**Elbow-locking arm orthosis, sold as a pair**

**Who and why**
- For people with a spinal cord injury at C5 to C6. They can bend the elbow but cannot straighten it against a load.
- They need shoulder strength to reach the hand when they push a wheelchair, change seats or hold a door.
- The wearer moves the elbow; the product stops it folding on command.

**Targets**
- Hold 35 N m against folding (half a 70 kg wearer, 100 mm from the elbow), while leaving the arm free to straighten.
- Leave the elbow free from straight to at least 105°.
- Give by at most 15° before holding.
- Change state within 0.5 s, about 200 times a day.
- Never let go while leaned on; let go once the wearer eases the arm.
- Keep its state if power fails. Allow release by hand with at most 10 N, arm at rest.
- Five days on a charge, from a 5 V USB charger.
- At most 450 g an arm.

**Fit and surroundings**
- First size: upper arm 70 mm thick, 81 to 89 mm front to back; forearm 58 mm thick, 69 to 74 mm front to back. Later pairs are fitted to each wearer.
- At most 25 mm outside the upper cuff, to pass wheelchair side guards.
- Only soft parts between arm and trunk; nothing across the back.
- The wearer has no finger grip: locking and unlocking must work by a push.
- Sweat, dust and loose clothing. Skin-side padding comes out for washing. Not for rain.

**Business**
- 100 pairs a year.
- Works cost at most 1,200 euros a pair; at most 5,000 euros of tooling in all.

# The design

**What the elbow has to bear**

The lock sees 35 N m, one way only. The upper cuff's straps sit about 109 mm from the elbow on average, so that cuff feels 35,000 / 109 = 320 N. With the arm nearly straight, the cuff takes a couple instead, which is harder on it. Between pushes the elbow must swing freely.

**Decisions**

1. **One hinge, on the outside of the arm.** Bars on both sides would share the load better, but the inner one would lie against the trunk. A single outside hinge has to resist tilt, so it gets a 12 mm pivot and a bush 8 mm long between wide acetal washers.

2. **A toothed lock, not a friction brake.** A two-faced brake of 20 mm mean radius with friction 0.3 needs 35,000 / (2 × 20 × 0.3) = 2.9 kN of clamping. A ratchet needs only a light spring to drop the pawl in, and it lets the arm straighten. The price is lost motion. Eleven teeth at 11° hold between about 5° and 115° of bend, so the elbow folds at most 11° before a tooth bears.

3. **The pawl is a strut.** At about 23 mm radius the tooth carries 35,000 / 23 = 1.5 kN. The flanks lean 5°, which runs this force close to the pawl's pin, and friction then holds the pawl in. About 1.45 × 3.6 mm of flank touches, so the pressure is about 290 MPa. Ratchet and pawl are hardened 420 stainless, 4 mm thick.

4. **Pins held at both ends.** Held only in the base plate, the 5 mm pawl pin would bend under 1.5 kN × 8.4 mm = 12.6 N m, about 1,000 MPa. A bridge over the lock takes about 1.1 kN of it, 4 mm from the pawl's middle, which cuts the bending to 4.4 N m and about 360 MPa. The bridge stands on three posts. Two of the four posts also stop the link, at 0° and 120°.

5. **Current only while the lock changes.** A solenoid drawing 0.1 A to hold would use 12 Ah in five days. A small gearmotor with a cam uses about 0.08 A for 0.35 s. A thousand changes then take about 8 mAh of a 600 mAh cell, which leaves nearly 5 mA on average for the electronics.

6. **Springs between cam and pawl.** A rigid link would have to drag the pawl out under load: 0.15 × 1,520 N × 19 mm = 4.3 N m about its pin, or roughly 0.38 N m at the motor. The motor peaks at 0.075 N m, and a pawl that could be dragged out would drop a leaning wearer. Four steel leaves, each 0.4 mm thick, bend instead. The motor finishes its stroke and the pawl leaves once the arm is eased. Leaf stress is estimated at 725 MPa, about half the 1,500 MPa strength of spring-temper 301 strip.

7. **Everything lies flat.** The motor with its shaft is 34 mm long, so standing it on the elbow axis breaks the 25 mm limit. It lies along the upper arm, followed by the cell. The hinge stacks up as base 3, washer 1, link 5, ratchet 4, washer 1, play 0.2 and bridge 2.5: 16.7 mm. With the cable clip, its screw and the cover, the total is 22 mm.

8. **Metal bands inside plastic cuffs.** If 1.6 mm ABS carried the straps, 80 N at a tab 35 mm from the screws would give 2,800 / (26 × 1.6² / 6) = 250 MPa, far beyond ABS. A 2 mm band of 7075 takes that load to the hinge, and the shell only spreads pressure. The shells stop short of the trunk side, where there is only foam and tape.

9. **Aluminium for plates and link.** Steel would weigh 2.8 times as much. The 17 × 5 mm link sees about 150 MPa in bending, even with the whole 35 N m at its slot. The arm lies about 45 mm inward of the link, so a 300 N push also twists it: 13,500 / (0.27 × 17 × 5²) = 120 MPa of shear in the full section.

10. **A rocker for lost power.** It turns on the pawl's pin with two pads in the back of the cover. One pad lifts the pawl, and a ball detent keeps it lifted until the other is pushed. Nobody has to hold it while the elbow bends.

**Commands and wires**

- A sealed pad switch sits in a pocket on the palm, where the hand bears on a wheel rim. A key on the forearm does the same job.
- The flat hand lead runs slack past the wrist. Three thin cores then pass through the pivot's 9.5 mm bore, with a slack turn in a cup under the hub.
- Magnets on cam and pawl report both, and a lamp blinks while they disagree.
- A sudden loss of power leaves the lock as it is. A low cell must do so too, but in the model it still frees the lock. If a low cell freed it, a wearer who eases the arm for a moment during a transfer and leans again would fall. Only the wearer's own push may free the lock; once the cell is empty, the rocker does it.

**Making 100 pairs without moulds**

Injection moulds for the covers would cost thousands of euros each, and the upper cover needs one for each hand. The tooling limit rules them out.

- Covers, carrier, tray and small holders: PA12, printed from powder. Walls can be thin, and side windows cost nothing.
- Cuff shells: ABS, vacuum-formed over simple forms, then routed and drilled.
- Bands: 7075 sheet, laser-cut flat, rolled, drilled and anodised. The cuffs' round walls are plain cylinders there for this reason.
- Base plates, bridges and links: 7075, milled, with reamed bores.
- Ratchets: milled, hardened and ground. Pawls: laser-cut, hardened and ground.
- Pivots and pawl pins: turned, hardened and ground. Posts, cuff nuts and spacers: turned.
- Cam and release button: milled acetal. Pawl and button turn over to serve the other arm.
- Liners, straps and tabs: cut flat. Rings: bent wire, butt-welded. Leaves, thrust washers and film shield: laser-cut. Coil springs: wound from wire.
- Boards: FR4, etched and soldered.
- Bought: gearmotor, cell, charging socket, switches, hand lead with its pad switch, plugs, bush, dowels, detent ball, shim, magnets, inserts, flat nuts and screws.

**Assembly and service**

1. Fit bands, nuts, tabs and rings to the shells.
2. Fit pivot, posts, release button and pawl pin to the base plate; screw on the upper cuff.
3. Add the carrier with its springs and ball, then washer, link with ratchet, washer and pawl.
4. Fit motor with cam, cell and board; close the bridge and thread the harness.
5. Screw on the forearm cuff, tray and board; connect the leads.
6. Fit covers, liners and straps. Proof-load the lock and weigh the unit.

The cuff screws sit under the liners, so a cuff comes off with the housings shut. Liners peel off hook pads for washing. The screws between cuff and hinge have a dry nylon patch, because liquid threadlocker would craze the ABS.

**Check against the brief**

- 35 N m: missed, because of the bands. Tooth and pawl pin have margin in the sums above, as hardened 420 yields at about 1,300 MPa. So has the link's full section, with √(150² + 3 × 120²) = 256 MPa against 503 MPa; the twist at its slot, which leaves two legs 5.5 mm wide, must still be worked out; the tilt that the one-sided hinge puts on pivot and bridge is still to be tested. The bands are estimated at 400 MPa against a yield of 503 MPa for a plain push. With a nearly straight arm and slippery skin, they may yield at about 17 N m. Cuffs must be tested on an arm form before anyone uses them for transfers. The bands must become 3.5 mm thick, which lifts that limit to about 17 × (3.5 / 2)² = 52 N m; this costs weight, thicker padding, shells 1.5 mm wider all round so that the arm still fits, and longer screws and nuts. Wider shells also carry the front rings of both cuffs about 1 mm forward. These all but meet at 120° already, so new places for the tabs, or an earlier stop, have to be worked out first.
- Free to straighten: met by the ratchet.
- Bend: met, 120°.
- Give before holding: 11° at most in the lock; the padding's give comes on top and is to be tested.
- Change within 0.5 s, 200 times a day: to be tested; the full-speed stroke takes 0.35 s, and the cam creeps onto its stop.
- No release while leaned on: to be tested. The arm may have to be eased to about 1 N m, less than a forearm's weight. If that weight keeps the pawl in, leaves and cam must be resized.
- State kept without power: met for a sudden loss, as the cam rests on its stop about 6° past dead centre; missed for a cell that runs low, until the control is changed to leave the lock alone. The price is that an empty cell can leave the arm locked until the wearer pushes the rocker. Hand release: to be tested, estimated at 5 N at rest but 20 N with a forearm's weight on the lock. If a resting arm can load it so, the button needs a longer lever to keep to 10 N.
- Five days: to be tested; standby current decides it. USB charging: met.
- Mass: estimated at 446 g an arm, with almost no margin; to be weighed. The bands make up about 35 g of it, so the thicker ones alone bring it to about 446 + 0.75 × 35 = 472 g, which misses the target; the thicker padding, wider shells and longer screws and nuts add several grams more.
- Height outside the cuff: met, 22 mm.
- Arm sizes: met; inside the liners the cuffs are 70 and 58 mm thick, and at the straps about 81 to 89 and 69 to 74 mm front to back. Later pairs get shells, bands and straps to the wearer's measure.
- Soft trunk side, nothing across the back and washable padding: met.
- Use without grip: to be tested with wearers. The power switch is a small slide, and may need a helper.
- Sweat, dust and clothing: to be tested; a skirted cover and a film under the teeth keep cloth out.
- Cost and tooling: not costed; quotes, with each wearer's forms, must be held against 1,200 and 5,000 euros before release. Printing, formed sheet, shared pieces and a stock gearmotor serve them.

The model that follows still has the 2 mm bands and the low-cell release. Both must be put right before any pair is released to a wearer. Would you accept somewhat more than 472 g an arm for the stronger bands?

design.py (build123d, millimetres) builds the pieces and their assembly, and ends with product, the parts list, where each made piece names the folder of its shop programs. Its other words: bodies: what moves as one, the first standing still; cables: drawn only; show: about six seconds of the product at work; stands: false if it is held, hung or bolted down; yearly: how many are made in a year; spec: the ratings, loads, sizes and flows of such a product. Part 1 of 3:

FILE: design.py
"""Elbow-locking arm orthosis, one pair, as worn; the wearer is no part of it.

The wearer moves the elbow. A small gearmotor turns a cam that lets a pawl drop into a ratchet on the forearm link;
the elbow then cannot fold, and the shoulder's push reaches the hand.

Each unit has its origin on the elbow axis, under the base plate: Z outward, Y toward the shoulder, X to the front.
With the arm straight the forearm's frame is the same. Sizes are the right unit's; the left one is its mirror image.
"""
import functools
import math

from build123d import *


RIGHT, LEFT = 1, -1
SIDES = (RIGHT, LEFT)
SIDE_NAME = {RIGHT: "right", LEFT: "left"}
BELOW = (Align.CENTER, Align.CENTER, Align.MAX)
ABOVE = (Align.CENTER, Align.CENTER, Align.MIN)

POSE = {RIGHT: ((-139, -166, 159), -5, 8, 12), LEFT: ((256, 20, 167), 53, 17, 0)}
FLEXION = {RIGHT: 93, LEFT: 73}
MOST_FLEXION = 120  # the front rings of the two cuffs all but meet here
HAND = {RIGHT: ((-24, -313, -33), (0, 0, -30)), LEFT: ((14, -329, -63), (20, 25, -5))}

# Covers. Rows: y, back edge, front edge, top, fullness of the section. Ends: depth, and fullness in plan
WALL, COVER_WALL = 1.5, 1.2
HUB_R = 30
UPPER_ROWS = [(-HUB_R, -HUB_R, HUB_R, 22, 3.4), (14, -28, 30, 22, 3.4), (30, -26, 29, 22, 3.4), (52, -20, 28, 22, 3.2), (72, -17, 27, 21, 3.1),
              (102, -18, 24, 20, 3), (130, -20, 22, 19, 3), (162, -21, 20, 18, 3)]
UPPER_ENDS = ((HUB_R, 2), (14, 2.5))
FORE_Z = -3.5  # the forearm cuff's face lies this far under the upper cuff's
FORE_ROWS = [(-172, -15, 15, 14, 3), (-145, -17.5, 17.5, 16, 3.2), (-120, -20, 20, 17, 3.3), (-95, -21, 21, 17, 3.3), (-72, -18, 18, 15, 3.5),
             (-54, -12.5, 12.5, 12.5, 4.5), (-41, -10.5, 10.5, 11.5, 6)]
FORE_ENDS = ((12, 2.3), None)
TOP_SCREWS, TOP_POST_Z = ((-12, 145), (13, 145)), 11.5
WRIST_SCREW = (0, -160)
COVER_BOSS_D, COVER_BORE_D, COVER_SEAT = 8, 5.6, 2
LAMPS, LAMP_D, LAMP_Z = (76, 87), 2, 12.6
SWITCH_AT, SWITCH_SLOT, SWITCH_Z, SWITCH_TRAVEL = (16, 102), (7, 2.5), 13.2, 1.5
CAP_X, CAP_FLANGE, CAP_STEM, CAP_H, KNOB = 17.5, (1.4, 10.5), (6.3, 4.5), 2, (1.3, 0.8)  # the switch's cap stands 2 mm proud of the cover
KEY_AT, KEY_WINDOW, KEY_TRAVEL = (0, -104), (9, 11.5), 0.3
USB_AT, USB_WINDOW = (-12, 95), (11.5, 9)  # passes a USB Micro-B plug of 10.6 x 8.5
SLOT_GAP = 0.6  # round the link
HOOK_Y, HOOK_W, HOOK_T, HOOK_TOE = -65.2, 4, 3, 2.2

# The hinge, from the cuff outward
BASE_T, WASHER_T, LINK_T, LOCK_T, END_PLAY, BRIDGE_T = 3, 1, 5, 4, 0.2, 2.5
LINK_Z = BASE_T + WASHER_T
LOCK_Z = LINK_Z + LINK_T
BRIDGE_Z = LOCK_Z + LOCK_T + WASHER_T + END_PLAY
LINK_W, LINK_END, DISC_R, DISC_FILLET, LINK_SLOT_Y, LINK_SLOT_W, LINK_SLOT_L = 17, -164, 16, 8, -68.5, 6, 9
LINK_TAPER, LINK_BLEND = ((LINK_W / 2, -98), (5.5, -138), (3.5, -146)), 12  # half widths toward the wrist
PIVOT_D, PIVOT_BORE, PIVOT_MOUTH, PIVOT_FLANGE_D, HEAD_T, BUSH_D, BUSH_L, WASHER_D = 12, 9.5, 0.5, 14, 1, 14, 8, 27
GROUND_PRESS, PRESS, DOWEL_PRESS, RUNNING, LEAD_IN = 0.03, 0.04, 0.025, 0.04, 0.3
WASHER_BORE, HEAD_PLAY = PIVOT_D + 0.3, 0.4
BOLT_R, BOLT_ANGLES, DOWEL_ANGLES, DOWEL_D, DOWEL_L = 11.5, (90, -30, 210), (30, 150), 4, 8
SET_BACK = (LINK_T + LOCK_T - BUSH_L) / 2  # bush and dowels end this far inside both running faces
POST_D, SPIGOT_D, SPIGOT_L, SPIGOT_SEAT, FOOT_L, FOOT_SEAT, POST_TAPPED, POST_DRILLED = 8, 5, 1.1, 1.3, 0.9, 1, 6.7, 7.8
STOP_REACHES, UPPER_POSTS = (17.5, 27), ((9, 41), (-12.2, 42.5))
BASE_R, BASE_END_R, BASE_WAIST_R = 27.3, 12, 60
BASE_EDGE = ((BASE_R, 0), (BASE_R, 18), (24.5, 72), (17, 159), (-19, 159), (-14, 64), (-26.5, 6.5))
BASE_WINDOWS, WINDOW_R = (((4.5, 82), 26, 26), ((2, 122), 26, 26)), 5
BASE_POCKETS, POCKET_FLOOR = (((15, -10), 15), ((0, -19), 12), ((-17, -2), 12), ((18, 8), 15), ((16, 56), 12), ((-11, 150), 12), ((10, 150), 10)), 1
BRIDGE_EDGE, BRIDGE_BEVEL, BRIDGE_HUB_R, BRIDGE_LUG, BRIDGE_HOLE = 4.2, 0.8, 9.5, (-2.5, 0), ((0, 33), 14)
UPPER_SCREWS, FORE_SCREWS, CUFF_PILOT_D, CUFF_HEAD_D, CUFF_HOLE_D, CUFF_GRIP, SPACER_D = (62, 102, 142), (-55, -95, -135), 8, 10, 8.2, 0.1, 11

# The lock. Angles are about the elbow axis, from the front toward the shoulder
TOOTH_R, ROOT_R, ROOT_FILLET, TOOTH_PITCH, TOOTH_LAND, TEETH = 24, 20.8, 0.8, 11, 2.5, 11
FLANK_LEAN = 5  # the flanks lean back, so that their force runs through the pawl's pin
BACKLASH, PAWL_LIFT = 0.5, 8
LIGHTENING_D, LIGHTENING_R, LIGHTENING_ANGLES = 5, 16.8, (-10, 11, 49, 70)
BITE_ANGLE = 90 - PAWL_LIFT
PAWL_AT, PAWL_PIN_D, PAWL_Z, SHIM_T = (-13, 27), 5, LOCK_Z + 0.4, 0.5  # the pawl rides clear of the shield
COLLAR_D, FLANGE_D, FLANGE_T = 6.5, 8.5, 1
PAWL_MID = PAWL_Z + LOCK_T / 2
NOSE_R, NOSE_FILLET, PAWL_BELLY = 21.7, 0.5, ((25.3, BITE_ANGLE + 11), (25.1, BITE_ANGLE + 23))  # radius and angle when it bites
PAWL_HUB_R, TAIL_X, TAIL_W, TAIL_Y, TAIL_R, PAWL_BACK = 5, -7.5, 5, 37, 1, 32.5  # past TAIL_Y the leaves' seat runs out in a round
PAWL_DOWEL, PAWL_DOWEL_D, PAWL_MAGNET_Y, MAGNET_SEAT = (-5, 29), 3, 30, 0.5
LEAVES, LEAF_T, LEAF_W, LEAF_WAIST, LEAF_SCREW, LEAF_TIP, LEAF_PRELOAD, PADDLE_L = 4, 0.4, 4.8, 1.5, 35, 64.2, 0.2, 6
SPRING_X, SPRING_D, SPRING_WIRE, SPRING_COILS, SPRING_FITTED, SPRING_FREE, SPRING_NOTCH = 0.5, 3, 0.3, 10, 9, 14, 0.7
CAM_R, CAM_THROW, CAM_T, CAM_Y, MAGNET_D, MAGNET_T, MAGNET_OUT, CAM_PRESS = 5.5, 3, 4, 60.5, 3, 2, 5.5, 0.1
SHAFT_D, SHAFT_FLAT, SHAFT_L, SHAFT_SHOULDER, TERMINAL_X = 3, 1, 10, 2, 3.5
MOTOR_AT = (1.8, CAM_Y + CAM_T + SHAFT_SHOULDER, 10)
MOTOR_W, MOTOR_H, MOTOR_L, GEARBOX_L = 12, 10, 24, 9  # N20 gearmotor
SHIELD_R, SHIELD_T, SHIELD_FROM, SHIELD_TO = 25, 0.5, -44, 88

# The release button, a rocker on the pawl's pin with both pads flush in the back of the cover
RELEASE_Z, RELEASE_T, RELEASE_TURN, RELEASE_PLAY = BASE_T + 0.1, 5, 9, 0.15
RELEASE_PAD, RESET_PAD = ((-28.2, 10.5), (-29.4, 1)), ((-20.2, 50), (-23, 40.5))
RELEASE_WINDOWS, DISH_AT, DISH_R = ((-2, 11.2), (37.4, 51.4)), (-33.8, 5), 8  # a fingertip follows the pad into the dish
DETENT_R, BALL_D, BALL_OUT = 24.5, 3, 0.7
DETENT_WIRE, DETENT_COILS, DETENT_FITTED, DETENT_FREE = 0.35, 6, 6.5, 9

# Carrier, tray and electrics
FLOOR_T, BOSS_D, PILOT_D, TAPPING_DEPTH, PRINT_PLAY = 1.2, 5, 1.7, 5.6, 0.3
CARRIER_FROM, CARRIER_SCREWS, CLAMP_Z, CLAMP_DRAW, CLAMP_Y, CLAMP_SPAN, CLAMP_T = 48.5, ((6.5, 52), (0.5, 153.5)), 11, 0.4, 72, 19, 1.3
CELL_AT, CELL_SIZE, CELL_PLAY = (1.5, 120.5), (30.5, 38, 6.2), 0.4  # 603035 at its largest, with the protection circuit across its end
BOARD_T, MAIN_Z, FORE_BOARD_Z = 1, 11, LOCK_Z + 0.6
MAIN_EDGE = ((11, 50), (14, 50), (14, 36), (6.5, 36), (6.5, 29), (20, 29), (23, 50), (23, 72), (21.3, 91), (18.1, 94.5), (18.1, 115), (16.2, 140), (7.5, 140), (7.5, 148.5),
             (1.5, 148.5), (1.5, 140), (-14, 140), (-14, 90), (-7, 90), (-7, 94), (10, 94), (10, 78), (14.8, 78), (14.8, 68), (11, 68))
MAIN_SCREWS, MAIN_REST, PAWL_SENSOR = ((5.5, 97.5), (4.5, 145.5)), (18.5, 58), (9, 31.2)
HARNESS_PLUG, MOTOR_PLUG, CELL_PLUG = (18, 54), (-1, 103), (-3.5, 135)
FORE_BOARD_SIZE, FORE_BOARD_SCREWS, FORE_PLUG, LEAD_PLUG = (28, 34), ((-11.2, KEY_AT[1]), (11.2, KEY_AT[1])), (0, -91), (0, -117)
PLUG_H, PLUG_REACH = 2.9, 4.5  # JST SH
TRAY_EDGE = ((8.5, -41.5), (9, -55), (15, -74), (18.5, -96), (17.7, -120), (12.5, -160), (6, -169))
CORE_D, HARNESS_Z, DUCT_W, CUP_D, DUCT_TOP, RIB_END = 0.8, FORE_Z + FLOOR_T + 0.6, 3.2, 23, -0.6, -66
HARNESS_LOOP = ((0, -3.5, -90), (3.5, -7, 0), (7.5, -1.5, 90), (0, 7.5, 180), (-8.5, -1, 270), (-4, -12, 300), (0, -22, 270))  # x, y and heading of its slack turn in the cup
CLIP_Y, CLIP_SCREW, CLIP_W, CLIP_T = 13, 4.5, 6, 1.6
LEAD_W, LEAD_T, LEAD_START, RELIEF_Y, RELIEF_SIZE = 7, 2, -150, -163, (11, 3, 3.5)
M2, M25, M3, M4 = 2, 2.5, 3, 4  # tapped holes
M2_CLEAR, M25_CLEAR, M3_CLEAR, M4_CLEAR, TAPPING_CLEAR, INSERT_D = 2.2, 2.9, 3.4, 4.3, 2.4, 3.5
SUNK_HEAD = {M3: 6.72, M4: 8}  # ISO 10642 and JIS B 1111

# Cuffs: inside radius, height of the outer face, half the width of the flat land at y = 0, and how far round the tabs lie.
# Shells, bands and straps are made to the wearer's arm; these are a slim one's
SHELL_T, LINER_T, TAPER, WRAP, SEAM = 1.6, 4, 4, 80, 0.5
UPPER_CUFF = dict(radius=39, top=0, land=0, tabs=47, span=(30, 195))
FORE_CUFF = dict(radius=33, top=FORE_Z, land=14.5, tabs=42, span=(-195, -5))
BAND_T, SPINE_W, SPINE_END, BAND_ROOT, BAND_EYE, BAND_FILLET = 2, 11, 8, 26, 11, 4  # under the liner
# Flared rims: two sections each, as y, change of radius, and extra width behind and in front
UPPER_FLARES = [((135, -6.5, 2, 2), (190, 5, 2, 2)), ((35, -0.5, 5, 8), (85, -6, 1, 5))]
FORE_FLARES = [((-95, -7, 1, 5), (-25, -0.5, 2, 5))]
# Rims seen from outside: two arcs each, through three points from back to front
UPPER_RIMS = (((-60, 50), (0, 42), (60, 102)), ((-60, 142), (0, 177), (60, 156)))
FORE_RIMS = (((-60, -168), (0, -170), (60, -158)), ((-60, -58), (0, -32), (60, -72)))
UPPER_LINER_RIMS = (((-60, 50), (0, 40), (60, 100)), ((-60, 156), (0, 182), (60, 164)))
FORE_LINER_RIMS = (((-60, -182), (0, -188), (60, -166)), ((-60, -36), (0, -24), (60, -70)))
CROOK, CROOK_R = (180 - MOST_FLEXION) / 2 - 0.5, 25  # in front both liners are cut back to this angle from their arm, to clear each other
UPPER_RELIEF, FORE_RELIEF = 7, 11  # the shells end this much further back: only foam meets in the crook of the elbow

# Tabs, rings and straps. Stations: y of the back tab and of the front tab
UPPER_STATIONS = ((126, 132), (77, 100))
FORE_STATIONS = ((-94, -101), (-127, -134))
TAB_W, TAB_T, TAB_REACH = 24, 1.5, 16
STITCH_R, STITCH_L, STITCH_W, STITCH_DEPTH, STITCH_PITCH = 9.5, 2.4, 0.6, 0.3, 3.3
FOLD_R, FOLD_SLOPE, PLY_GAP = 1.5, 30, 0.1
WIRE, RING_L, RING_W, RING_R, RING_DROOP = 2.3, 29, 10, 3.5, 28
STRAP_W, STRAP_T, STRAP_END = 25, 1.5, 3
NUT_D, NUT_L = 5.5, 6
HAND_W, HAND_R, HAND_FLAT, HAND_LAP, HAND_CORNER = 20, 16, 50, 10, 5
PATCH_W, PATCH_T, PATCH_ARC, PATCH_FLAT = 17, 1, 90, 7  # the hooks under the hand strap's end
BRANCH_W, BRANCH_TURN, BRANCH_AT = 16, -68, 17
BRANCH_START, POCKET_MOUTH, BRANCH_LEG = 24, 35, 40  # along the branch, from the hand strap's middle
SENSOR_SIZE = (12, 9, 3)  # the pad switch at the lead's end
# The slack of each hand lead, on the forearm: a place, and which way its flat side faces. Then its way past the hand strap: under the right one, over the left
LEAD_SLACK = {RIGHT: (((-1, -205, -2), (0, 0, 1)), ((0, -245, -6), (0.2, 0, 1)), ((14, -272, -11), (0.6, 0.3, 1)), ((22, -298, -15), (0.6, 0, 1))),
              LEFT: (((7, -205, -4), (0, 0, 1)), ((11, -243, -12), (0, 0, 1)), ((10, -280, -20), (0, -0.2, 1)), ((3, -311, -28), (0.2, -0.3, 1)))}
LEAD_PAST = {RIGHT: ((30, 9, 11), (25.5, -10, 13.5)), LEFT: ((-24, -8, 21.5),)}


def sin(a):
    return math.sin(math.radians(a))


def cos(a):
    return math.cos(math.radians(a))


def tan(a):
    return math.tan(math.radians(a))


def polar(r, a):
    return Vector(r * cos(a), r * sin(a))


# ---------------------------------------------------------------- sculpted bodies

def crown(y, x0, x1, top, fullness, floor):
    """A cover's section at y: open from x0 to x1 at the floor, and arched up to top."""
    half, high, step = (x1 - x0) / 2, top - floor, math.pi / 16
    reach = [(a, (abs(cos(a)) ** fullness + abs(sin(a)) ** fullness) ** (-1 / fullness)) for a in (180 * k / 16 for k in range(17))]
    points = [Vector(x0 + half + half * r * cos(a), y, floor + high * r * sin(a)) for a, r in reach]
    arch = Edge.make_spline(points, [Vector(0, 0, way * high * step) for way in (1, -1)], parameters=list(range(17)), scale=False)
    return Face(Wire([arch, Edge.make_line(points[-1], points[0])]))


def rounded(row, depth, plan, floor):
    """Rows that close an end over depth; plan is 2 for a round end and more for a blunt one."""
    y, x0, x1, top, fullness = row
    mid, rows = (x0 + x1) / 2, []
    for f in (0.2, 0.3, 0.4, 0.5, 0.6, 0.7, 0.8, 0.87, 0.93, 0.97, 0.99, 1):
        out = (1 - f ** plan) ** (1 / plan)
        rise = (1 - out ** fullness) ** (1 / fullness)
        rows.append((y + depth * (1 - out), mid + (x0 - mid) * f, mid + (x1 - mid) * f, floor + (top - floor) * rise, fullness - 0.8 * out ** 2))
    return rows


def even(rows, count=34):
    """Rows at even steps, on curves that pass through the given ones and never overshoot them."""
    steps = [math.hypot(b[0] - a[0], max(abs(v - u) for u, v in zip(a[1:4], b[1:4]))) for a, b in zip(rows, rows[1:])]
    rates = [[(v - u) / h for u, v in zip(a, b)] for a, b, h in zip(rows, rows[1:], steps)]
    slopes = [rates[0], *([2 * p * q / (p + q) if p * q > 0 else 0 for p, q in zip(a, b)] for a, b in zip(rates, rates[1:])), rates[-1]]
    out = []
    for i in range(count):
        s, k = i * sum(steps) / (count - 1), 0
        while k < len(steps) - 1 and s > steps[k]:
            s, k = s - steps[k], k + 1
        t, h = s / steps[k], steps[k]
        out.append([(1 + 2 * t) * (1 - t) ** 2 * a + t * (1 - t) ** 2 * h * p + t * t * (3 - 2 * t) * b + t * t * (t - 1) * h * q
                    for a, b, p, q in zip(rows[k], rows[k + 1], slopes[k], slopes[k + 1])])
    return out


def pebble(rows, ends, floor, wall=0):
    """The body of a cover; with a wall, the room inside it, which runs out past the floor and past an open end."""
    rows = [(y, x0 + wall, x1 - wall, top - wall, n) for y, x0, x1, top, n in rows]
    floor -= 0.5 * bool(wall)
    for way, end in zip((1, -1), ends):
        first, *rest = rows[::way]
        first = (first[0] + way * (wall if end else -wall), *first[1:])
        rows = ((rounded(first, way * (end[0] - wall), end[1], floor) if end else [first]) + rest)[::way]
    with BuildPart() as body:
        loft([crown(*row, floor) for row in even(rows)])
    return body.part


def band(start, heading, runs, thickness):
    """A folded strip seen on edge. runs: along its middle, straight lengths and bends as (radius, turn to the left)."""
    at, edges = Vector(start), []
    side = lambda point, way, k: point + polar(k * thickness / 2, way + 90)
    edges.append(Edge.make_line(side(at, heading, 1), side(at, heading, -1)))
    for run in runs:
        if isinstance(run, tuple):
            radius, turn = math.copysign(run[0], run[1]), run[1]
            centre = at + polar(radius, heading + 90)
            spots = [(centre + polar(radius, way - 90), way) for way in (heading, heading + turn / 2, heading + turn)]
            edges += [Edge.make_three_point_arc(*(side(*spot, k) for spot in spots)) for k in (1, -1)]
            at, heading = spots[-1]
        else:
            end = at + polar(run, heading)
            edges += [Edge.make_line(side(at, heading, k), side(end, heading, k)) for k in (1, -1)]
            at = end
    edges.append(Edge.make_line(side(at, heading, 1), side(at, heading, -1)))
    return Face(Wire.combine(edges)[0])


def rectangle(x0, x1, y0, y1):
    return Face(Wire.make_polygon([(x0, y0), (x1, y0), (x1, y1), (x0, y1)]))


def slab(x0, x1, y0, y1, z0, z1):
    return Solid.make_box(x1 - x0, y1 - y0, z1 - z0, Plane((x0, y0, z0)))


def corner_at(sketch, point):
    return sketch.vertices().sort_by_distance(Vector(point))[0]


def other_hand(shape):
    with BuildPart() as part:
        add(shape)
        mirror(about=Plane.YZ, mode=Mode.REPLACE)
    return part.part


# ---------------------------------------------------------------- hinge and lock

# The link's edges meet the first two posts; the first takes the cover's screw, the others carry the bridge
STOP_SIDE = (LINK_W + POST_D) / 2
POSTS = [(-STOP_SIDE, -STOP_REACHES[0]), tuple(polar(STOP_REACHES[1], MOST_FLEXION - 90) + polar(STOP_SIDE, MOST_FLEXION))[:2], *UPPER_POSTS]
BOLTS = [tuple(polar(BOLT_R, a))[:2] for a in BOLT_ANGLES]
DOWELS = [tuple(polar(BOLT_R, a))[:2] for a in DOWEL_ANGLES]
LIGHTENING = [tuple(polar(LIGHTENING_R, a))[:2] for a in LIGHTENING_ANGLES]
SPRING_FOOT = PAWL_BACK - SPRING_NOTCH
LEAF_ROOT = LEAF_SCREW - M2
CAM_RIM = MOTOR_AT[0] - CAM_THROW - CAM_R  # with the lock off
SEAT_LEAN = math.degrees(math.atan2(TAIL_X + LEAVES * LEAF_T - LEAF_PRELOAD - CAM_RIM, CAM_Y - TAIL_Y))  # aims the leaves past the post at the cam's rim
BRIDGE_TOP = BRIDGE_Z + BRIDGE_T
BALL_AT = (PAWL_AT[0], PAWL_AT[1] + DETENT_R + BALL_OUT, RELEASE_Z + RELEASE_T / 2)
DETENT_FOOT = BALL_AT[1] + BALL_D / 2


def base_outline():
    with BuildSketch() as plan:
        Polygon(*BASE_EDGE, align=None)
        fillet([corner_at(plan, p) for p in BASE_EDGE[3:5]], BASE_END_R)
        fillet([corner_at(plan, p) for p in (*BASE_EDGE[1:3], BASE_EDGE[5])], BASE_WAIST_R)
        Circle(BASE_R)
        with Locations(DISH_AT):
            Circle(DISH_R + PRINT_PLAY, mode=Mode.SUBTRACT)
    return plan.sketch


@functools.cache
def make_base_plate_right():
    with BuildPart() as part:
        extrude(base_outline(), amount=BASE_T)
        with BuildSketch():
            for at, width, length in BASE_WINDOWS:
                with Locations(at):
                    RectangleRounded(width, length, WINDOW_R)
        extrude(amount=BASE_T, mode=Mode.SUBTRACT)
        with BuildSketch(Plane.XY.offset(POCKET_FLOOR)):
            for at, across in BASE_POCKETS:
                with Locations(at):
                    Circle(across / 2)
        extrude(amount=BASE_T, mode=Mode.SUBTRACT)
        with Locations(Plane.XY.offset(BASE_T)):
            CounterBoreHole(PIVOT_D / 2, (PIVOT_FLANGE_D + HEAD_PLAY) / 2, HEAD_T)
            with Locations(PAWL_AT):
                CounterSinkHole(PAWL_PIN_D / 2, PAWL_PIN_D / 2 + LEAD_IN, counter_sink_angle=90)
            with Locations(*((0, y) for y in UPPER_SCREWS)):
                CounterBoreHole(CUFF_PILOT_D / 2, (CUFF_HEAD_D + HEAD_PLAY) / 2, HEAD_T)
            with Locations(*POSTS):
                Hole(SPIGOT_D / 2, FOOT_SEAT)
            with Locations(*CARRIER_SCREWS):
                Hole(M25 / 2)
        with Locations(*(Pos(p) * Rot(X=180) for p in POSTS)):
            CounterSinkHole(M3_CLEAR / 2, SUNK_HEAD[M3] / 2, counter_sink_angle=90)
    return part.part


def make_base_plate_left():
    return other_hand(make_base_plate_right())


def bridge_outline():
    with BuildSketch() as plan:
        Polygon((0, 0), *POSTS[1:], Vector(PAWL_AT) + Vector(BRIDGE_LUG), align=None)
        offset(amount=BRIDGE_EDGE)
        Circle(BRIDGE_HUB_R)
        fillet(plan.vertices().filter_by(lambda v: v.Y > -1 and abs(math.hypot(v.X, v.Y) - BRIDGE_HUB_R) < 0.01), BRIDGE_HUB_R)
    return plan.sketch


@functools.cache
def make_bridge_right():
    """Carries the outer ends of pivot and pawl pin, and hands the lock's couple to the spigots of three posts."""
    with BuildPart() as part:
        extrude(bridge_outline(), amount=BRIDGE_T)
        chamfer(part.edges().group_by(Axis.Z)[-1], BRIDGE_BEVEL)
        with Locations(Plane.XY.offset(BRIDGE_T)):
            for at, across in (BRIDGE_HOLE, ((CLIP_SCREW, CLIP_Y), M25)):
                with Locations(at):
                    Hole(across / 2)
        for at, across in (((0, 0), PIVOT_D), (PAWL_AT, PAWL_PIN_D)):
            with Locations(Pos(at) * Rot(X=180)):
                CounterSinkHole(across / 2, across / 2 + LEAD_IN, counter_sink_angle=90)
        with Locations(*(Pos(p) * Rot(X=180) for p in POSTS[1:])):
            CounterBoreHole(M25_CLEAR / 2, SPIGOT_D / 2, SPIGOT_SEAT)
            CounterSinkHole(M25_CLEAR / 2, SPIGOT_D / 2 + LEAD_IN / 2, counter_sink_angle=90)
    return part.part


def make_bridge_left():
    return other_hand(make_bridge_right())


def make_link():
    """Full width as far as the middle spacer, for the twist of the one-sided hinge; its slot takes the cover's hook."""
    tip = LINK_TAPER[-1][0]
    edge = ((LINK_W / 2, 0), *LINK_TAPER, (tip, LINK_END + tip))
    with BuildPart() as part:
        with BuildSketch() as plan:
            Polygon(*edge[::-1], *((-x, y) for x, y in edge), align=None)
            fillet([corner_at(plan, (way * x, y)) for x, y in LINK_TAPER for way in (-1, 1)], LINK_BLEND)
            with Locations((0, LINK_END + tip)):
                Circle(tip)
            Circle(DISC_R)
            fillet(plan.vertices().filter_by(lambda v: abs(abs(v.X) - LINK_W / 2) < 0.01 and -DISC_R < v.Y < 0), DISC_FILLET)
            with Locations((0, LINK_SLOT_Y)):
                SlotOverall(LINK_SLOT_L, LINK_SLOT_W, rotation=90, mode=Mode.SUBTRACT)
        extrude(amount=LINK_T)
        with Locations(Plane.XY.offset(LINK_T)):
            CounterSinkHole(BUSH_D / 2, BUSH_D / 2 + LEAD_IN, counter_sink_angle=90)
            with Locations(*DOWELS):
                CounterSinkHole((DOWEL_D - DOWEL_PRESS) / 2, DOWEL_D / 2 + LEAD_IN, counter_sink_angle=90)
            with Locations(*BOLTS):
                Hole(M3 / 2)
            with Locations(WRIST_SCREW):
                Hole(M25 / 2)
            with Locations(*((0, y) for y in FORE_SCREWS)):
                Hole(M4 / 2)
    return part.part


def on_flank(angle, depth):
    """A point on the flank of the tooth whose tip stands at that angle, so far in from the tip."""
    return polar(TOOTH_R, angle) - polar(depth, angle - FLANK_LEAN)


def ratchet_outline():
    """Steep flanks face the way the elbow folds; one of them stands just short of the pawl at each locking position."""
    first = BITE_ANGLE - BACKLASH - FLEXION[RIGHT] % TOOTH_PITCH - (TEETH - 1) * TOOTH_PITCH
    flanks = [first + k * TOOTH_PITCH for k in range(TEETH)]
    start, end = first - TOOTH_PITCH, flanks[-1] + TOOTH_PITCH
    teeth = [p for a in flanks for p in (polar(TOOTH_R, a), on_flank(a, TOOTH_R - ROOT_R), polar(TOOTH_R, a + TOOTH_PITCH - TOOTH_LAND))]
    with BuildSketch() as plan:
        Polygon((0, 0), polar(TOOTH_R, start), *teeth, polar(TOOTH_R, end), align=None)
        Circle(DISC_R)
        fillet([corner_at(plan, polar(ROOT_R, a)) for a in flanks], ROOT_FILLET)
        fillet([corner_at(plan, polar(DISC_R, a)) for a in (start, end)], 2.5)
    return plan.sketch


@functools.cache
def make_ratchet_right():
    with BuildPart() as part:
        extrude(ratchet_outline(), amount=LOCK_T)
        with Locations(Plane.XY.offset(LOCK_T)):
            with Locations(*LIGHTENING):
                Hole(LIGHTENING_D / 2)
            CounterSinkHole(BUSH_D / 2, BUSH_D / 2 + LEAD_IN, counter_sink_angle=90)
            with Locations(*BOLTS):
                CounterSinkHole(M3_CLEAR / 2, SUNK_HEAD[M3] / 2, counter_sink_angle=90)
        with Locations(*(Pos(p) * Rot(X=180) for p in DOWELS)):
            CounterSinkHole(DOWEL_D / 2, DOWEL_D / 2 + LEAD_IN, counter_sink_angle=90)
    return part.part


def make_ratchet_left():
    return other_hand(make_ratchet_right())


def on_pawl(point):
    """Where a point of the biting pawl lies once it is lifted, from its pin."""
    return (point - Vector(PAWL_AT)).rotate(Axis.Z, PAWL_LIFT)


def pawl_face(y):
    """The point of the lifted pawl's ground front face at y, from its pin."""
    nose = on_pawl(on_flank(BITE_ANGLE, TOOTH_R - NOSE_R))
    return nose + polar((y - PAWL_AT[1] - nose.Y) / cos(FLANK_LEAN), 90 - FLANK_LEAN)


def leaf_seat(y, out=0):
    """On the lifted pawl's tail, from its pin: x along the leaves, z out of their seat."""
    return Pos(Vector(TAIL_X, TAIL_Y) - Vector(PAWL_AT)) * Rot(Z=SEAT_LEAN) * Pos(out, y - TAIL_Y) * Plane.YZ.location


def pawl_outline():
    """Lifted, about its pin: the nose, the hub, the tail for the leaves, and the spring's notch."""
    pin = Vector(PAWL_AT)
    nose = [on_pawl(on_flank(BITE_ANGLE, TOOTH_R - NOSE_R)), *(on_pawl(polar(*p)) for p in PAWL_BELLY)]
    hub = [polar(PAWL_HUB_R / cos(30), a) for a in (-90, -150, 150)]
    seat = [pin + leaf_seat(y).position for y in (TAIL_Y + TAIL_R, PAWL_BACK - 1)]
    tail = [Vector(p) - pin for p in ((TAIL_X - TAIL_W, 32.5), (TAIL_X - TAIL_W, seat[0].Y), *seat, (TAIL_X + 3, PAWL_BACK))]
    half = SPRING_D / 2 + 0.6
    notch = [Vector(SPRING_X + x, y) - pin for x, y in ((-half, PAWL_BACK), (-half, SPRING_FOOT), (half, SPRING_FOOT), (half, PAWL_BACK))]
    with BuildSketch() as plan:
        Polygon(*nose, *hub, *tail, *notch, pawl_face(PAWL_BACK), align=None)
        fillet([corner_at(plan, p) for p in (nose[0], *notch[1:3])], NOSE_FILLET)
        fillet([corner_at(plan, p) for p in (tail[1], tail[3])], ROOT_FILLET)
        fillet(corner_at(plan, tail[2]), TAIL_R)
        fillet([corner_at(plan, p) for p in (*nose[1:], *hub)], PAWL_HUB_R - 0.5)
        fillet(corner_at(plan, tail[0]), 2)
    return plan.sketch


PAWL_MAGNET = Pos(pawl_face(PAWL_MAGNET_Y)) * Rot(Z=-FLANK_LEAN) * Rot(Y=90)  # z out of the front face
MAGNET_SEAT_D = MAGNET_D + 0.1


def make_pawl():
    """A strut between tooth and pin: under a push, friction holds it in. Turned over, it serves the left unit."""
    with BuildPart() as part:
        extrude(pawl_outline(), amount=LOCK_T / 2, both=True)
        Hole(PAWL_PIN_D / 2)
        with Locations(Vector(PAWL_DOWEL) - Vector(PAWL_AT)):
            Hole((PAWL_DOWEL_D - DOWEL_PRESS) / 2)
        chamfer(part.edges().filter_by(lambda e: e.is_closed), LEAD_IN)
        with Locations(leaf_seat(LEAF_SCREW)):
            Cylinder(M2 / 2, 2 * TAIL_W, align=BELOW, mode=Mode.SUBTRACT)
        with Locations(PAWL_MAGNET):
            Cylinder(MAGNET_SEAT_D / 2, 2 * MAGNET_SEAT, mode=Mode.SUBTRACT)
    return part.part


def make_leaf():
    """Four lie on each other between cam and pawl. They start to draw the pawl out against a forearm's weight, about 3 N m,
    and give under a push, so that the motor ends its stroke and the elbow can't fold while it is leant on.
    Thin and tapered, they spring back from the cam's whole stroke against a pawl that stays bitten.

     With the lock on they still reach 2.4 mm across the cam's rim."""
    length = LEAF_TIP - LEAF_ROOT
    edge = ((0, LEAF_W), (TAIL_Y - LEAF_ROOT, LEAF_W), (length - PADDLE_L - 2, LEAF_WAIST), (length - PADDLE_L + 1, LEAF_W), (length, LEAF_W))
    with BuildPart() as part:
        with BuildSketch() as plan:
            Polygon(*((x, -w / 2) for x, w in edge), *((x, w / 2) for x, w in edge[::-1]), align=None)
            fillet(plan.vertices(), 0.8)
            with Locations((LEAF_SCREW - LEAF_ROOT, 0)):
                Circle(M2_CLEAR / 2, mode=Mode.SUBTRACT)
        extrude(amount=LEAF_T)
    return part.part


def coil(wire, length):
    with BuildPart() as part:
        Cylinder(SPRING_D / 2, length, align=ABOVE)
        Hole(SPRING_D / 2 - wire)
    return part.part


def make_pawl_spring():
    return coil(SPRING_WIRE, SPRING_FITTED)


def make_detent_spring():
    return coil(DETENT_WIRE, DETENT_FITTED)


def release_outline():
    """About the pawl's pin: the long pad's arm, the finger under the pawl's dowel, the loop round a post, the detent's notches and the short pad."""
    pin, notch = Vector(PAWL_AT), BALL_D / 2 / sin(45) - BALL_OUT
    dowel = (Vector(PAWL_DOWEL) - pin).rotate(Axis.Z, -RELEASE_TURN)
    along = dowel.normalized()
    finger = [dowel + along.rotate(Axis.Z, -90) * (PAWL_DOWEL_D / 2) + along * reach for reach in (2, -2.6)]
    notches = [Vector(x, DETENT_R - notch + abs(x)).rotate(Axis.Z, turn) for turn in (-RELEASE_TURN, 0) for x in (notch, 0, -notch)]
    pads = [Vector(p) - pin for p in (*RESET_PAD, *RELEASE_PAD)]
    arm, loop, back = ([Vector(p) - pin for p in points] for points in
                       (((-24.5, 1), (-19.5, 13), (-11.5, 21.3), (-2.5, 23.8)), ((-7.7, 33), (-3.3, 39), (-3.3, 45), (-6.3, 50.6)), ((-19.3, 39), (-18.5, 27), (-24.5, 11.5))))
    with BuildSketch() as plan:
        Polygon(*arm, *finger, *loop, *notches, *pads[:2], *back, *pads[2:], align=None)
        fillet([corner_at(plan, p) for p in (finger[1], notches[1], notches[4])], ROOT_FILLET)
        fillet([corner_at(plan, p) for p in (arm[0], arm[3], *pads)], 0.6)
        fillet([corner_at(plan, p) for p in (*arm[1:3], *loop[:3], *back)], 2.5)
    return plan.sketch


def release_slot():
    """Its two ends stop the rocker on a post."""
    post = Vector(UPPER_POSTS[1]) - Vector(PAWL_AT)
    ends = [post.rotate(Axis.Z, turn) for turn in (0, -RELEASE_TURN)]
    run = ends[1] - ends[0]
    with BuildSketch() as plan, Locations((ends[0] + ends[1]) / 2):
        SlotOverall(run.length + POST_D, POST_D + 2 * RELEASE_PLAY, rotation=math.degrees(math.atan2(run.Y, run.X)))
    return plan.sketch


def make_release_button():
    """Needs no power. A push of 5 N on the long arm lifts the pawl, and the ball keeps it lifted until the other pad,
    which then stands out, is pushed back. Turned over, it serves the left unit.
    """
    with BuildPart() as part:
        extrude(release_outline(), amount=RELEASE_T / 2, both=True)
        extrude(release_slot(), amount=RELEASE_T, both=True, mode=Mode.SUBTRACT)
        Hole((COLLAR_D + RELEASE_PLAY) / 2)
    return part.part


def shaft_section(across):
    with BuildSketch() as plan:
        Circle(across / 2)
        with Locations((SHAFT_FLAT + (across - SHAFT_D) / 2, 0)):
            Rectangle(across, across, align=(Align.MIN, Align.CENTER), mode=Mode.SUBTRACT)
    return plan.sketch


CAM_BORE, MAGNET_BORE = SHAFT_D - CAM_PRESS, MAGNET_D - CAM_PRESS
CAM_RELIEF_D, CAM_RELIEF_Y = 1, 1.2
CAM_RELIEFS = [(SHAFT_FLAT - CAM_RELIEF_D / 2, way * CAM_RELIEF_Y) for way in (-1, 1)]


def make_cam():
    """An eccentric, pressed onto the motor's shaft up to the shoulder of its flat; its magnet tells the sensor when the lock is on.

    Two walls of the carrier shut both in.
    """
    with BuildPart() as part:
        with Locations((-CAM_THROW, 0)):
            Cylinder(CAM_R, CAM_T, align=ABOVE)
        extrude(shaft_section(CAM_BORE), amount=CAM_T, mode=Mode.SUBTRACT)
        with Locations(*CAM_RELIEFS):
            Hole(CAM_RELIEF_D / 2)  # clears the flat's corners sideways, so that the flat keeps its width
        with Locations((-MAGNET_OUT, 0, CAM_T)):
            Cylinder(MAGNET_BORE / 2, MAGNET_T, align=BELOW, mode=Mode.SUBTRACT)
    return part.part


def turned(steps, bore=0, edge=LEAD_IN):
    """A round piece on z = 0, from steps of (diameter, length), with both ends chamfered."""
    points, z = [], 0
    for across, length in steps:
        points += [(across / 2, z), (across / 2, z + length)]
        z += length
    with BuildPart() as part:
        with BuildSketch(Plane.XZ):
            Polygon((bore / 2, 0), *points, (bore / 2, z), align=None)
        revolve()
        if edge:
            chamfer([end.outer_wire().edge() for end in part.faces().sort_by(Axis.Z)[::len(part.faces()) - 1]], edge)
    return part.part


PIN_TOP = BRIDGE_TOP - END_PLAY
PIVOT_STEPS = ((PIVOT_D + GROUND_PRESS, BASE_T - HEAD_T), (PIVOT_FLANGE_D, HEAD_T), (PIVOT_D - RUNNING, PIN_TOP - BASE_T))
PAWL_PIN_STEPS = ((PAWL_PIN_D + GROUND_PRESS, BASE_T), (COLLAR_D, PAWL_Z - FLANGE_T - BASE_T), (FLANGE_D, FLANGE_T), (PAWL_PIN_D - RUNNING, PIN_TOP - PAWL_Z))
POST_STEPS = ((SPIGOT_D - RUNNING, FOOT_L), (POST_D, BRIDGE_Z - BASE_T), (SPIGOT_D - RUNNING, SPIGOT_L))
CUFF_NUT_STEPS = ((CUFF_HEAD_D, HEAD_T), (CUFF_PILOT_D + PRESS, BASE_T - HEAD_T + SHELL_T - CUFF_GRIP))
SPACER_STEPS = ((SPACER_D, LINK_Z - FORE_Z - FLOOR_T), (CUFF_PILOT_D, FLOOR_T + SHELL_T - CUFF_GRIP))


def make_pivot():
    """Hollow for the harness, and so thick that its bush bears the tilt of the one-sided hinge.

    Its flange lies flush in the top of the base plate, under the thrust washer, so that the bridge shuts it in.
    """
    with BuildPart() as part:
        add(turned(PIVOT_STEPS, PIVOT_BORE))
        chamfer(part.edges().filter_by(GeomType.CIRCLE).filter_by(lambda e: e.radius < PIVOT_BORE / 2 + 0.01), PIVOT_MOUTH)
    return part.part


def make_pawl_pin():
    """The release button rocks under its flange, the pawl above it."""
    return turned(PAWL_PIN_STEPS)


def make_post():
    """Its spigots locate it in base plate and bridge. M3 from below, M2.5 from above."""
    with BuildPart() as part:
        add(turned(POST_STEPS, M25))
        Cylinder(M3 / 2, POST_TAPPED, align=ABOVE, mode=Mode.SUBTRACT)
    return part.part


def make_cuff_nut():
    """Pressed into the base plate; its pilot passes the shell, and the band is screwed down on its end."""
    return turned(CUFF_NUT_STEPS, M4)


def make_cuff_spacer():
    """Stands the forearm cuff off the link; its pilot passes tray and shell, and the band is screwed down on its end."""
    return turned(SPACER_STEPS, M4_CLEAR)


def make_thrust_washer():
    """So wide that it shuts in the dowels and the ratchet's screws."""
    return turned(((WASHER_D, WASHER_T),), WASHER_BORE, edge=0)


def make_shield():
    """A film under the teeth that keeps cloth out of them."""
    with BuildPart() as part:
        with BuildSketch(Plane.XZ.rotated((0, 0, SHIELD_FROM))), Locations((DISC_R + 0.5, 0)):
            Rectangle(SHIELD_R - DISC_R - 0.5, SHIELD_T, align=(Align.MIN, Align.CENTER))
        revolve(revolution_arc=SHIELD_TO - SHIELD_FROM)
    return part.part


# ---------------------------------------------------------------- housings

FLOOR_Z = BASE_T + FLOOR_T
CLAMP_SCREWS = [(MOTOR_AT[0] + way * CLAMP_SPAN / 2, CLAMP_Y) for way in (-1, 1)]
HUB_SCREW_Z, TOP_SCREW_Z, WRIST_SCREW_Z = (foot + COVER_SEAT for foot in (BRIDGE_Z + SPIGOT_L, TOP_POST_Z, LOCK_Z))
CAM_OVER = math.degrees(math.asin((MOTOR_AT[2] - FLOOR_Z - CAM_R) / CAM_THROW))  # so far past each dead centre the cam meets the floor
LEAD_Z = FORE_Z + FLOOR_T + LEAD_T / 2


def cover_bosses(screws, inside):
    """Bosses that hang from a cover's roof; screws: place, the boss's foot, and the head's seat."""
    with BuildPart() as bosses:
        with Locations(*((*at, foot) for at, foot, _ in screws)):
            Cylinder(COVER_BOSS_D / 2, HUB_R, align=ABOVE)
        add(inside, mode=Mode.INTERSECT)
    return bosses.part


@functools.cache
def make_upper_cover_right():
    screws = [(POSTS[0], BRIDGE_Z + SPIGOT_L, HUB_SCREW_Z), *((at, TOP_POST_Z, TOP_SCREW_Z) for at in TOP_SCREWS)]
    within, dish = pebble(UPPER_ROWS, UPPER_ENDS, 0, COVER_WALL / 2), (*DISH_AT, BALL_AT[2])
    window_top, guide = RELEASE_Z + RELEASE_T + SLOT_GAP, CAP_X + CAP_FLANGE[0] + PRINT_PLAY
    with BuildPart() as backing:  # behind the finger's dish, and the flat that the switch's cap slides on
        with Locations(dish):
            Sphere(DISH_R + COVER_WALL)
        add(slab(-2 * HUB_R, 0, -HUB_R, HUB_R, -HUB_R, window_top), mode=Mode.SUBTRACT)
        add(slab(guide, HUB_R, SWITCH_AT[1] - SWITCH_SLOT[0], SWITCH_AT[1] + SWITCH_SLOT[0], MAIN_Z, HUB_R))
        add(within, mode=Mode.INTERSECT)
    with BuildPart() as part:
        add(pebble(UPPER_ROWS, UPPER_ENDS, 0))
        add(pebble(UPPER_ROWS, UPPER_ENDS, 0, COVER_WALL), mode=Mode.SUBTRACT)
        add([cover_bosses(screws, within), backing.part])
        with Locations(*((*at, seat) for at, _, seat in screws)):
            Cylinder(COVER_BORE_D / 2, HUB_R, align=ABOVE, mode=Mode.SUBTRACT)
            Cylinder(M25_CLEAR / 2, 3, align=BELOW, mode=Mode.SUBTRACT)
        with Locations(dish):
            Sphere(DISH_R, mode=Mode.SUBTRACT)
        add([slab(-2 * HUB_R, 0, *span, -1, window_top) for span in RELEASE_WINDOWS], mode=Mode.SUBTRACT)
        with BuildSketch(Plane.XY.offset(LOCK_Z + SLOT_GAP)):  # the link's slot
            half, last = LINK_W / 2 + SLOT_GAP, MOST_FLEXION - 90
            Polygon((-half, 0), (-half, -2 * HUB_R), (2 * HUB_R, -2 * HUB_R), polar(2 * HUB_R, last) + polar(half, MOST_FLEXION), polar(half, MOST_FLEXION), align=None)
        extrude(amount=-HUB_R, mode=Mode.SUBTRACT)
        with BuildSketch(Plane.YZ):
            with Locations((SWITCH_AT[1], SWITCH_Z)):
                RectangleRounded(*SWITCH_SLOT, 0.5)
            with Locations(*((y, LAMP_Z) for y in LAMPS)):
                Circle(LAMP_D / 2)
        extrude(amount=2 * HUB_R, mode=Mode.SUBTRACT)
        with BuildSketch(Plane.YZ):
            with Locations((USB_AT[1], MAIN_Z - 1.3)):
                RectangleRounded(*USB_WINDOW, 2)
        extrude(amount=-2 * HUB_R, mode=Mode.SUBTRACT)
    return part.part


def make_upper_cover_left():
    return other_hand(make_upper_cover_right())


def make_switch_cap():
    """Goes into the cover's slot from inside; its fork comes down over the switch's knob."""
    (flange_t, flange_l), (reach, width), half = CAP_FLANGE, CAP_STEM, KNOB[0] / 2 + 0.1
    with BuildPart() as part:
        with BuildSketch() as plan:
            add([rectangle(0, flange_t, -flange_l / 2, flange_l / 2), rectangle(0, reach, -width / 2, width / 2)])
            fillet(plan.vertices().group_by(Axis.X)[-1], 1)
        extrude(amount=CAP_H / 2, both=True)
        with BuildSketch(Plane.YZ), Locations((0, -CAP_H / 2)):
            side = ((half + LEAD_IN, 0), (half, LEAD_IN), (half, KNOB[1] + PRINT_PLAY))
            Polygon(*side, *((-y, z) for y, z in side[::-1]), align=None)
        extrude(amount=flange_t + PRINT_PLAY, mode=Mode.SUBTRACT)
    return part.part


def make_forearm_cover():
    """It drops on with its hook in the link's slot, slides toward the elbow, and takes one screw at the wrist."""
    within = pebble(FORE_ROWS, FORE_ENDS, FORE_Z, COVER_WALL / 2)
    toe, nose = LINK_Z - END_PLAY, FORE_ROWS[-1][0]
    with BuildPart() as hook:
        with BuildSketch(Plane.YZ), Locations((HOOK_Y, toe)):
            Polygon((-HOOK_T, HUB_R), (-HOOK_T, -HOOK_TOE), (HOOK_TOE, -HOOK_TOE), (HOOK_TOE, -0.5), (HOOK_TOE - 1, 0), (0, 0), (0, HUB_R), align=None)
        extrude(amount=HOOK_W / 2, both=True)
        add(within, mode=Mode.INTERSECT)
    with BuildPart() as part:
        add(pebble(FORE_ROWS, FORE_ENDS, FORE_Z))
        add(pebble(FORE_ROWS, FORE_ENDS, FORE_Z, COVER_WALL), mode=Mode.SUBTRACT)
        add(slab(-LINK_W / 2 - PRINT_PLAY, LINK_W / 2 + PRINT_PLAY, FORE_SCREWS[0], nose + 1, FORE_Z - 1, LOCK_Z + END_PLAY), mode=Mode.SUBTRACT)
        add([cover_bosses([(WRIST_SCREW, LOCK_Z, WRIST_SCREW_Z)], within), hook.part])
        with Locations((*WRIST_SCREW, WRIST_SCREW_Z)):
            Cylinder(COVER_BORE_D / 2, HUB_R, align=ABOVE, mode=Mode.SUBTRACT)
            Cylinder(M25_CLEAR / 2, 3, align=BELOW, mode=Mode.SUBTRACT)
        with BuildSketch(Plane.XY.offset(LOCK_Z)), Locations(KEY_AT):
            RectangleRounded(*KEY_WINDOW, 0.5)
        extrude(amount=HUB_R, mode=Mode.SUBTRACT)
        with BuildSketch(Plane.XZ.offset(-LINK_END)), Locations((0, LEAD_Z - LEAD_T)):  # the lead's notch
            RectangleRounded(LEAD_W + 1, 3 * LEAD_T + 1, 1)
        extrude(amount=HUB_R, mode=Mode.SUBTRACT)
    return part.part

@functools.cache
def make_carrier_right():
    """Lies on the base plate and holds the pawl's spring, the detent, the motor, the cell, the main board and the cover's upper screws."""
    x, y, z = MOTOR_AT
    spring_end, cell_w, cell_l = SPRING_FOOT + SPRING_FITTED, CELL_SIZE[0] + 2 * CELL_PLAY, CELL_SIZE[1] + 2 * CELL_PLAY
    block = (SPRING_X - SPRING_D / 2 - FLOOR_T, SPRING_X + SPRING_D / 2 + FLOOR_T, PAWL_BACK + 0.6, CARRIER_FROM)
    detent, rocker = BALL_D / 2 + FLOOR_T, PAWL_AT[1] + DETENT_R + PRINT_PLAY
    cradle = (x - MOTOR_W / 2 - WALL, x + MOTOR_W / 2 + WALL)
    with BuildPart() as part:
        with BuildSketch(Plane.XY.offset(BASE_T)):
            add(base_outline())
            add(rectangle(-HUB_R, HUB_R, -HUB_R, CARRIER_FROM), mode=Mode.SUBTRACT)
            add(rectangle(-HUB_R, block[0], -HUB_R, rocker), mode=Mode.SUBTRACT)
            add(rectangle(*block))
            with Locations(*CARRIER_SCREWS):
                Circle(M25_CLEAR / 2, mode=Mode.SUBTRACT)
        extrude(amount=FLOOR_T)
        at, width, length = BASE_WINDOWS[0]
        with BuildSketch(Plane.XY.offset(BASE_T)), Locations(at):  # a spigot in the base plate's window
            RectangleRounded(width - 0.4, length - 0.4, WINDOW_R)
            RectangleRounded(width - 3, length - 3, WINDOW_R - 1, mode=Mode.SUBTRACT)
        extrude(amount=-WALL)
        add(slab(*block, FLOOR_Z, BRIDGE_Z - PRINT_PLAY))  # the spring's block
        with Locations(Pos(SPRING_X, spring_end, PAWL_MID) * Rot(X=90)):
            Cylinder(SPRING_D / 2 + PRINT_PLAY, SPRING_FITTED, align=ABOVE, mode=Mode.SUBTRACT)
        add(slab(BALL_AT[0] - detent, BALL_AT[0] + detent, rocker, DETENT_FOOT + DETENT_FITTED + FLOOR_T, BASE_T, BALL_AT[2] + detent))
        with Locations(Pos(BALL_AT[0], DETENT_FOOT + DETENT_FITTED, BALL_AT[2]) * Rot(X=90)):
            Cylinder((BALL_D + PRINT_PLAY) / 2, DETENT_FITTED + BALL_D, align=ABOVE, mode=Mode.SUBTRACT)
        add(slab(*cradle, y - WALL, y + MOTOR_L + WALL, FLOOR_Z, z - 2.5))
        add(slab(*cradle, y - WALL, y, FLOOR_Z, z + MAGNET_D / 2))  # the walls behind and before the cam
        add(slab(x - 2.5, x + 2.5, y - WALL, y, z - 2.5, HUB_R), mode=Mode.SUBTRACT)
        add(slab(x - 1, cradle[1], CAM_Y - 0.4 - WALL, CAM_Y - 0.4, FLOOR_Z, z - SHAFT_D / 2 - PRINT_PLAY))
        with BuildSketch(Plane.XY.offset(FLOOR_Z)), Locations(CELL_AT):  # the cell's pocket; its end wall stands between the cell and the charging socket
            Rectangle(cell_w + 2, cell_l - 16)
            Rectangle(cell_w, cell_l / 2 + 1, align=(Align.CENTER, Align.MAX))
            Rectangle(cell_w, cell_l, mode=Mode.SUBTRACT)
        extrude(amount=MAIN_Z - FLOOR_Z)
        for places, across, top in ((CLAMP_SCREWS, BOSS_D + 1, CLAMP_Z - CLAMP_DRAW), ((*MAIN_SCREWS, MAIN_REST), BOSS_D, MAIN_Z), (TOP_SCREWS, 2 * INSERT_D, TOP_POST_Z)):
            with Locations(*((*p, FLOOR_Z) for p in places)):
                Cylinder(across / 2, top - FLOOR_Z, align=ABOVE)
        add(slab(x - MOTOR_W / 2 - 0.2, x + MOTOR_W / 2 + 0.2, y - 0.2, y + MOTOR_L + 0.2, z - MOTOR_H / 2, HUB_R), mode=Mode.SUBTRACT)
        with Locations(*((*p, CLAMP_Z) for p in CLAMP_SCREWS), *((*p, MAIN_Z) for p in MAIN_SCREWS)):
            Cylinder(PILOT_D / 2, TAPPING_DEPTH + 2, align=BELOW, mode=Mode.SUBTRACT)
        with Locations(*((*p, TOP_POST_Z) for p in TOP_SCREWS)):
            Cylinder(INSERT_D / 2, 6, align=BELOW, mode=Mode.SUBTRACT)
    return part.part


def make_carrier_left():
    return other_hand(make_carrier_right())


def make_motor_clamp():
    """Its feet stand short of the bosses, so that the screws draw it onto the motor."""
    inside, width = MOTOR_AT[2] + MOTOR_H / 2 - CLAMP_Z, BOSS_D + 1
    with BuildPart() as part:
        with BuildSketch():
            SlotCenterToCenter(CLAMP_SPAN, width)
            with GridLocations(CLAMP_SPAN, 0, 2, 1):
                Circle(TAPPING_CLEAR / 2, mode=Mode.SUBTRACT)
        extrude(amount=CLAMP_T)
        Box(MOTOR_W + 2 * CLAMP_T, width, inside + CLAMP_T, align=ABOVE)
        fillet(part.edges().filter_by(Axis.Y).group_by(Axis.Z)[-1], CLAMP_T)
        Box(MOTOR_W + 0.4, width, inside, align=ABOVE, mode=Mode.SUBTRACT)
    return part.part


def make_harness_clip():
    """Holds the harness on the bridge, so that its twist doesn't reach the plug."""
    with BuildPart() as part:
        with BuildSketch():
            with Locations((CLIP_SCREW / 2, 0)):
                SlotCenterToCenter(CLIP_SCREW, CLIP_W)
            with Locations((CLIP_SCREW, 0)):
                Circle(M25_CLEAR / 2, mode=Mode.SUBTRACT)
        extrude(amount=CLIP_T)
        Box(DUCT_W, CLIP_W, CORE_D, align=ABOVE, mode=Mode.SUBTRACT)
    return part.part


def make_forearm_tray():
    """Closes the forearm cover and carries the board and the lead; a duct reaches under the hub and ends in a cup for the harness's slack turn.

    The duct bears no load: pressed from the arm's side it comes to rest on the base plate. Two ribs under the link back its root.
    """
    floor, (nose_x, nose_y) = FORE_Z + FLOOR_T, TRAY_EDGE[0]
    with BuildPart() as part:
        with BuildSketch(Plane.XY.offset(FORE_Z)) as plan:
            Polygon(*TRAY_EDGE[::-1], *((-x, y) for x, y in TRAY_EDGE), align=None)
            fillet(plan.vertices().filter_by(lambda v: v.Y < nose_y - 1), 8)
            with Locations(*((0, y) for y in FORE_SCREWS)):
                Circle(CUFF_PILOT_D / 2 + PRINT_PLAY, mode=Mode.SUBTRACT)
        extrude(amount=FLOOR_T)
        for width, end, z, mode in ((LINK_W, CUP_D + 2 * FLOOR_T, FORE_Z, Mode.ADD), (DUCT_W, CUP_D, floor, Mode.SUBTRACT)):
            with BuildSketch(Plane.XY.offset(z)):
                tip = end / 2
                Polygon((-tip, 0), (-width / 2, nose_y / 2), (-width / 2, nose_y), (width / 2, nose_y), (width / 2, nose_y / 2), (tip, 0), align=None)
                Circle(end / 2)
            extrude(amount=DUCT_TOP - z, mode=mode)
        with Locations(*((*p, floor) for p in FORE_BOARD_SCREWS)):
            Cylinder(BOSS_D / 2, FORE_BOARD_Z - floor, align=ABOVE)
        with Locations(*((*p, FORE_BOARD_Z) for p in FORE_BOARD_SCREWS)):
            Cylinder(PILOT_D / 2, TAPPING_DEPTH + 2, align=BELOW, mode=Mode.SUBTRACT)
        add(slab(-nose_x, nose_x, RIB_END, nose_y, floor, LINK_Z))
        add(slab(FLOOR_T - nose_x, nose_x - FLOOR_T, RIB_END, nose_y - WALL, floor, LINK_Z), mode=Mode.SUBTRACT)
        add(slab(-CORE_D / 2, CORE_D / 2, nose_y - WALL, nose_y, floor, LINK_Z), mode=Mode.SUBTRACT)  # grips the cores, one above another
        width, length, _ = RELIEF_SIZE
        with BuildSketch(Plane.XY.offset(floor)), Locations((0, RELIEF_Y)):  # the lead's collar is squeezed into this pocket
            Rectangle(width + 2 * WALL, length + 2 * WALL)
            Rectangle(width, length - 2 * PRINT_PLAY, mode=Mode.SUBTRACT)
            Rectangle(LEAD_W + 2 * PRINT_PLAY, 3 * length, mode=Mode.SUBTRACT)
        extrude(amount=LEAD_T)
    return part.part


# ---------------------------------------------------------------- boards

@functools.cache
def make_main_board_right():
    with BuildPart() as part:
        with BuildSketch() as plan:
            Polygon(*MAIN_EDGE, align=None)
            fillet(plan.vertices(), 1)
            with Locations(*MAIN_SCREWS):
                Circle(TAPPING_CLEAR / 2, mode=Mode.SUBTRACT)
        extrude(amount=BOARD_T)
    return part.part


def make_main_board_left():
    return other_hand(make_main_board_right())


def make_forearm_board():
    with BuildPart() as part:
        with BuildSketch():
            with Locations(KEY_AT):
                RectangleRounded(*FORE_BOARD_SIZE, 3)
            with Locations(*FORE_BOARD_SCREWS):
                Circle(TAPPING_CLEAR / 2, mode=Mode.SUBTRACT)
        extrude(amount=BOARD_T)
    return part.part


# ---------------------------------------------------------------- cuffs

def land(cuff, y):
    """Half the width of the flat between a cuff's two round wings."""
    return cuff["land"] + y * tan(TAPER)


def middle(cuff):
    return cuff["top"] - SHELL_T - cuff["radius"]


def shell_edge(cuff):
    """The height of a shell's two long edges."""
    return middle(cuff) + cuff["radius"] * cos(WRAP)


def wing(cuff, way, y):
    """The plane across the front (1) or back (-1) wing at y: origin on the wing's axis, x outward, y up."""
    return Plane((way * land(cuff, y), y, middle(cuff)), x_dir=(way * cos(TAPER), -sin(TAPER), 0), z_dir=(-sin(TAPER), -way * cos(TAPER), 0))


def tab_seat(cuff, way, y):
    """Where a tab lies on a shell: z out of the shell, x toward the ring."""
    across, around = wing(cuff, way, y), cuff["tabs"]
    normal = across.x_dir * sin(around) + across.y_dir * cos(around)
    return Plane(across.origin + normal * (cuff["radius"] + SHELL_T), x_dir=across.x_dir * cos(around) - across.y_dir * sin(around), z_dir=normal)


def tab_seats(cuff, stations, side=RIGHT):
    return [tab_seat(cuff, side * way, y).location for pair in stations for way, y in zip((-1, 1), pair)]


def sleeve(cuff, sections, extra):
    """A tapered oval body, extra outside the cuff's inner face."""
    with BuildPart() as body:
        for y, swell, back, front in sections:
            with BuildSketch(Plane.XZ.offset(-y)), Locations(((front - back) / 2, middle(cuff))):
                SlotCenterToCenter(2 * land(cuff, y) + back + front, 2 * (cuff["radius"] + swell + extra))
        loft(ruled=True)
    return body.part


def arm_model(cuff, flares, extra=0):
    """The shape that a shell is formed over, with its flared rims."""
    with BuildPart() as body:
        for sections in ([(y, 0, 0, 0) for y in cuff["span"]], *flares):
            add(sleeve(cuff, sections, extra))
    return body.part


def trim_line(rims, relief=0):
    with BuildSketch() as plan:
        with BuildLine():
            lower, upper = (ThreePointArc(*rim) for rim in rims)
            Line(lower @ 0, upper @ 0)
            Line(lower @ 1, upper @ 1)
        make_face()
        way = math.copysign(1, rims[0][0][1])
        with Locations((0, way * relief / sin(CROOK))):
            Polygon((0, 0), (200, 0), polar(200, way * (90 - CROOK)), align=None, mode=Mode.SUBTRACT)
        fillet(plan.vertices().filter_by(lambda v: v.X > 0).sort_by(Axis.X)[0], CROOK_R)
    return plan.sketch


def shell(cuff, flares, rims, relief, stations, screws):
    with BuildPart() as part:
        add(arm_model(cuff, flares, SHELL_T))
        add(arm_model(cuff, flares), mode=Mode.SUBTRACT)
        extrude(Plane.XY.offset(shell_edge(cuff)) * trim_line(rims, relief), amount=2 * cuff["radius"], dir=(0, 0, 1), mode=Mode.INTERSECT)
        with Locations(*tab_seats(cuff, stations)):
            Cylinder(NUT_D / 2, 4 * SHELL_T, mode=Mode.SUBTRACT)
        with Locations(*((0, y, cuff["top"]) for y in screws)):
            Cylinder(CUFF_HOLE_D / 2, 4 * SHELL_T, mode=Mode.SUBTRACT)
    return part.part
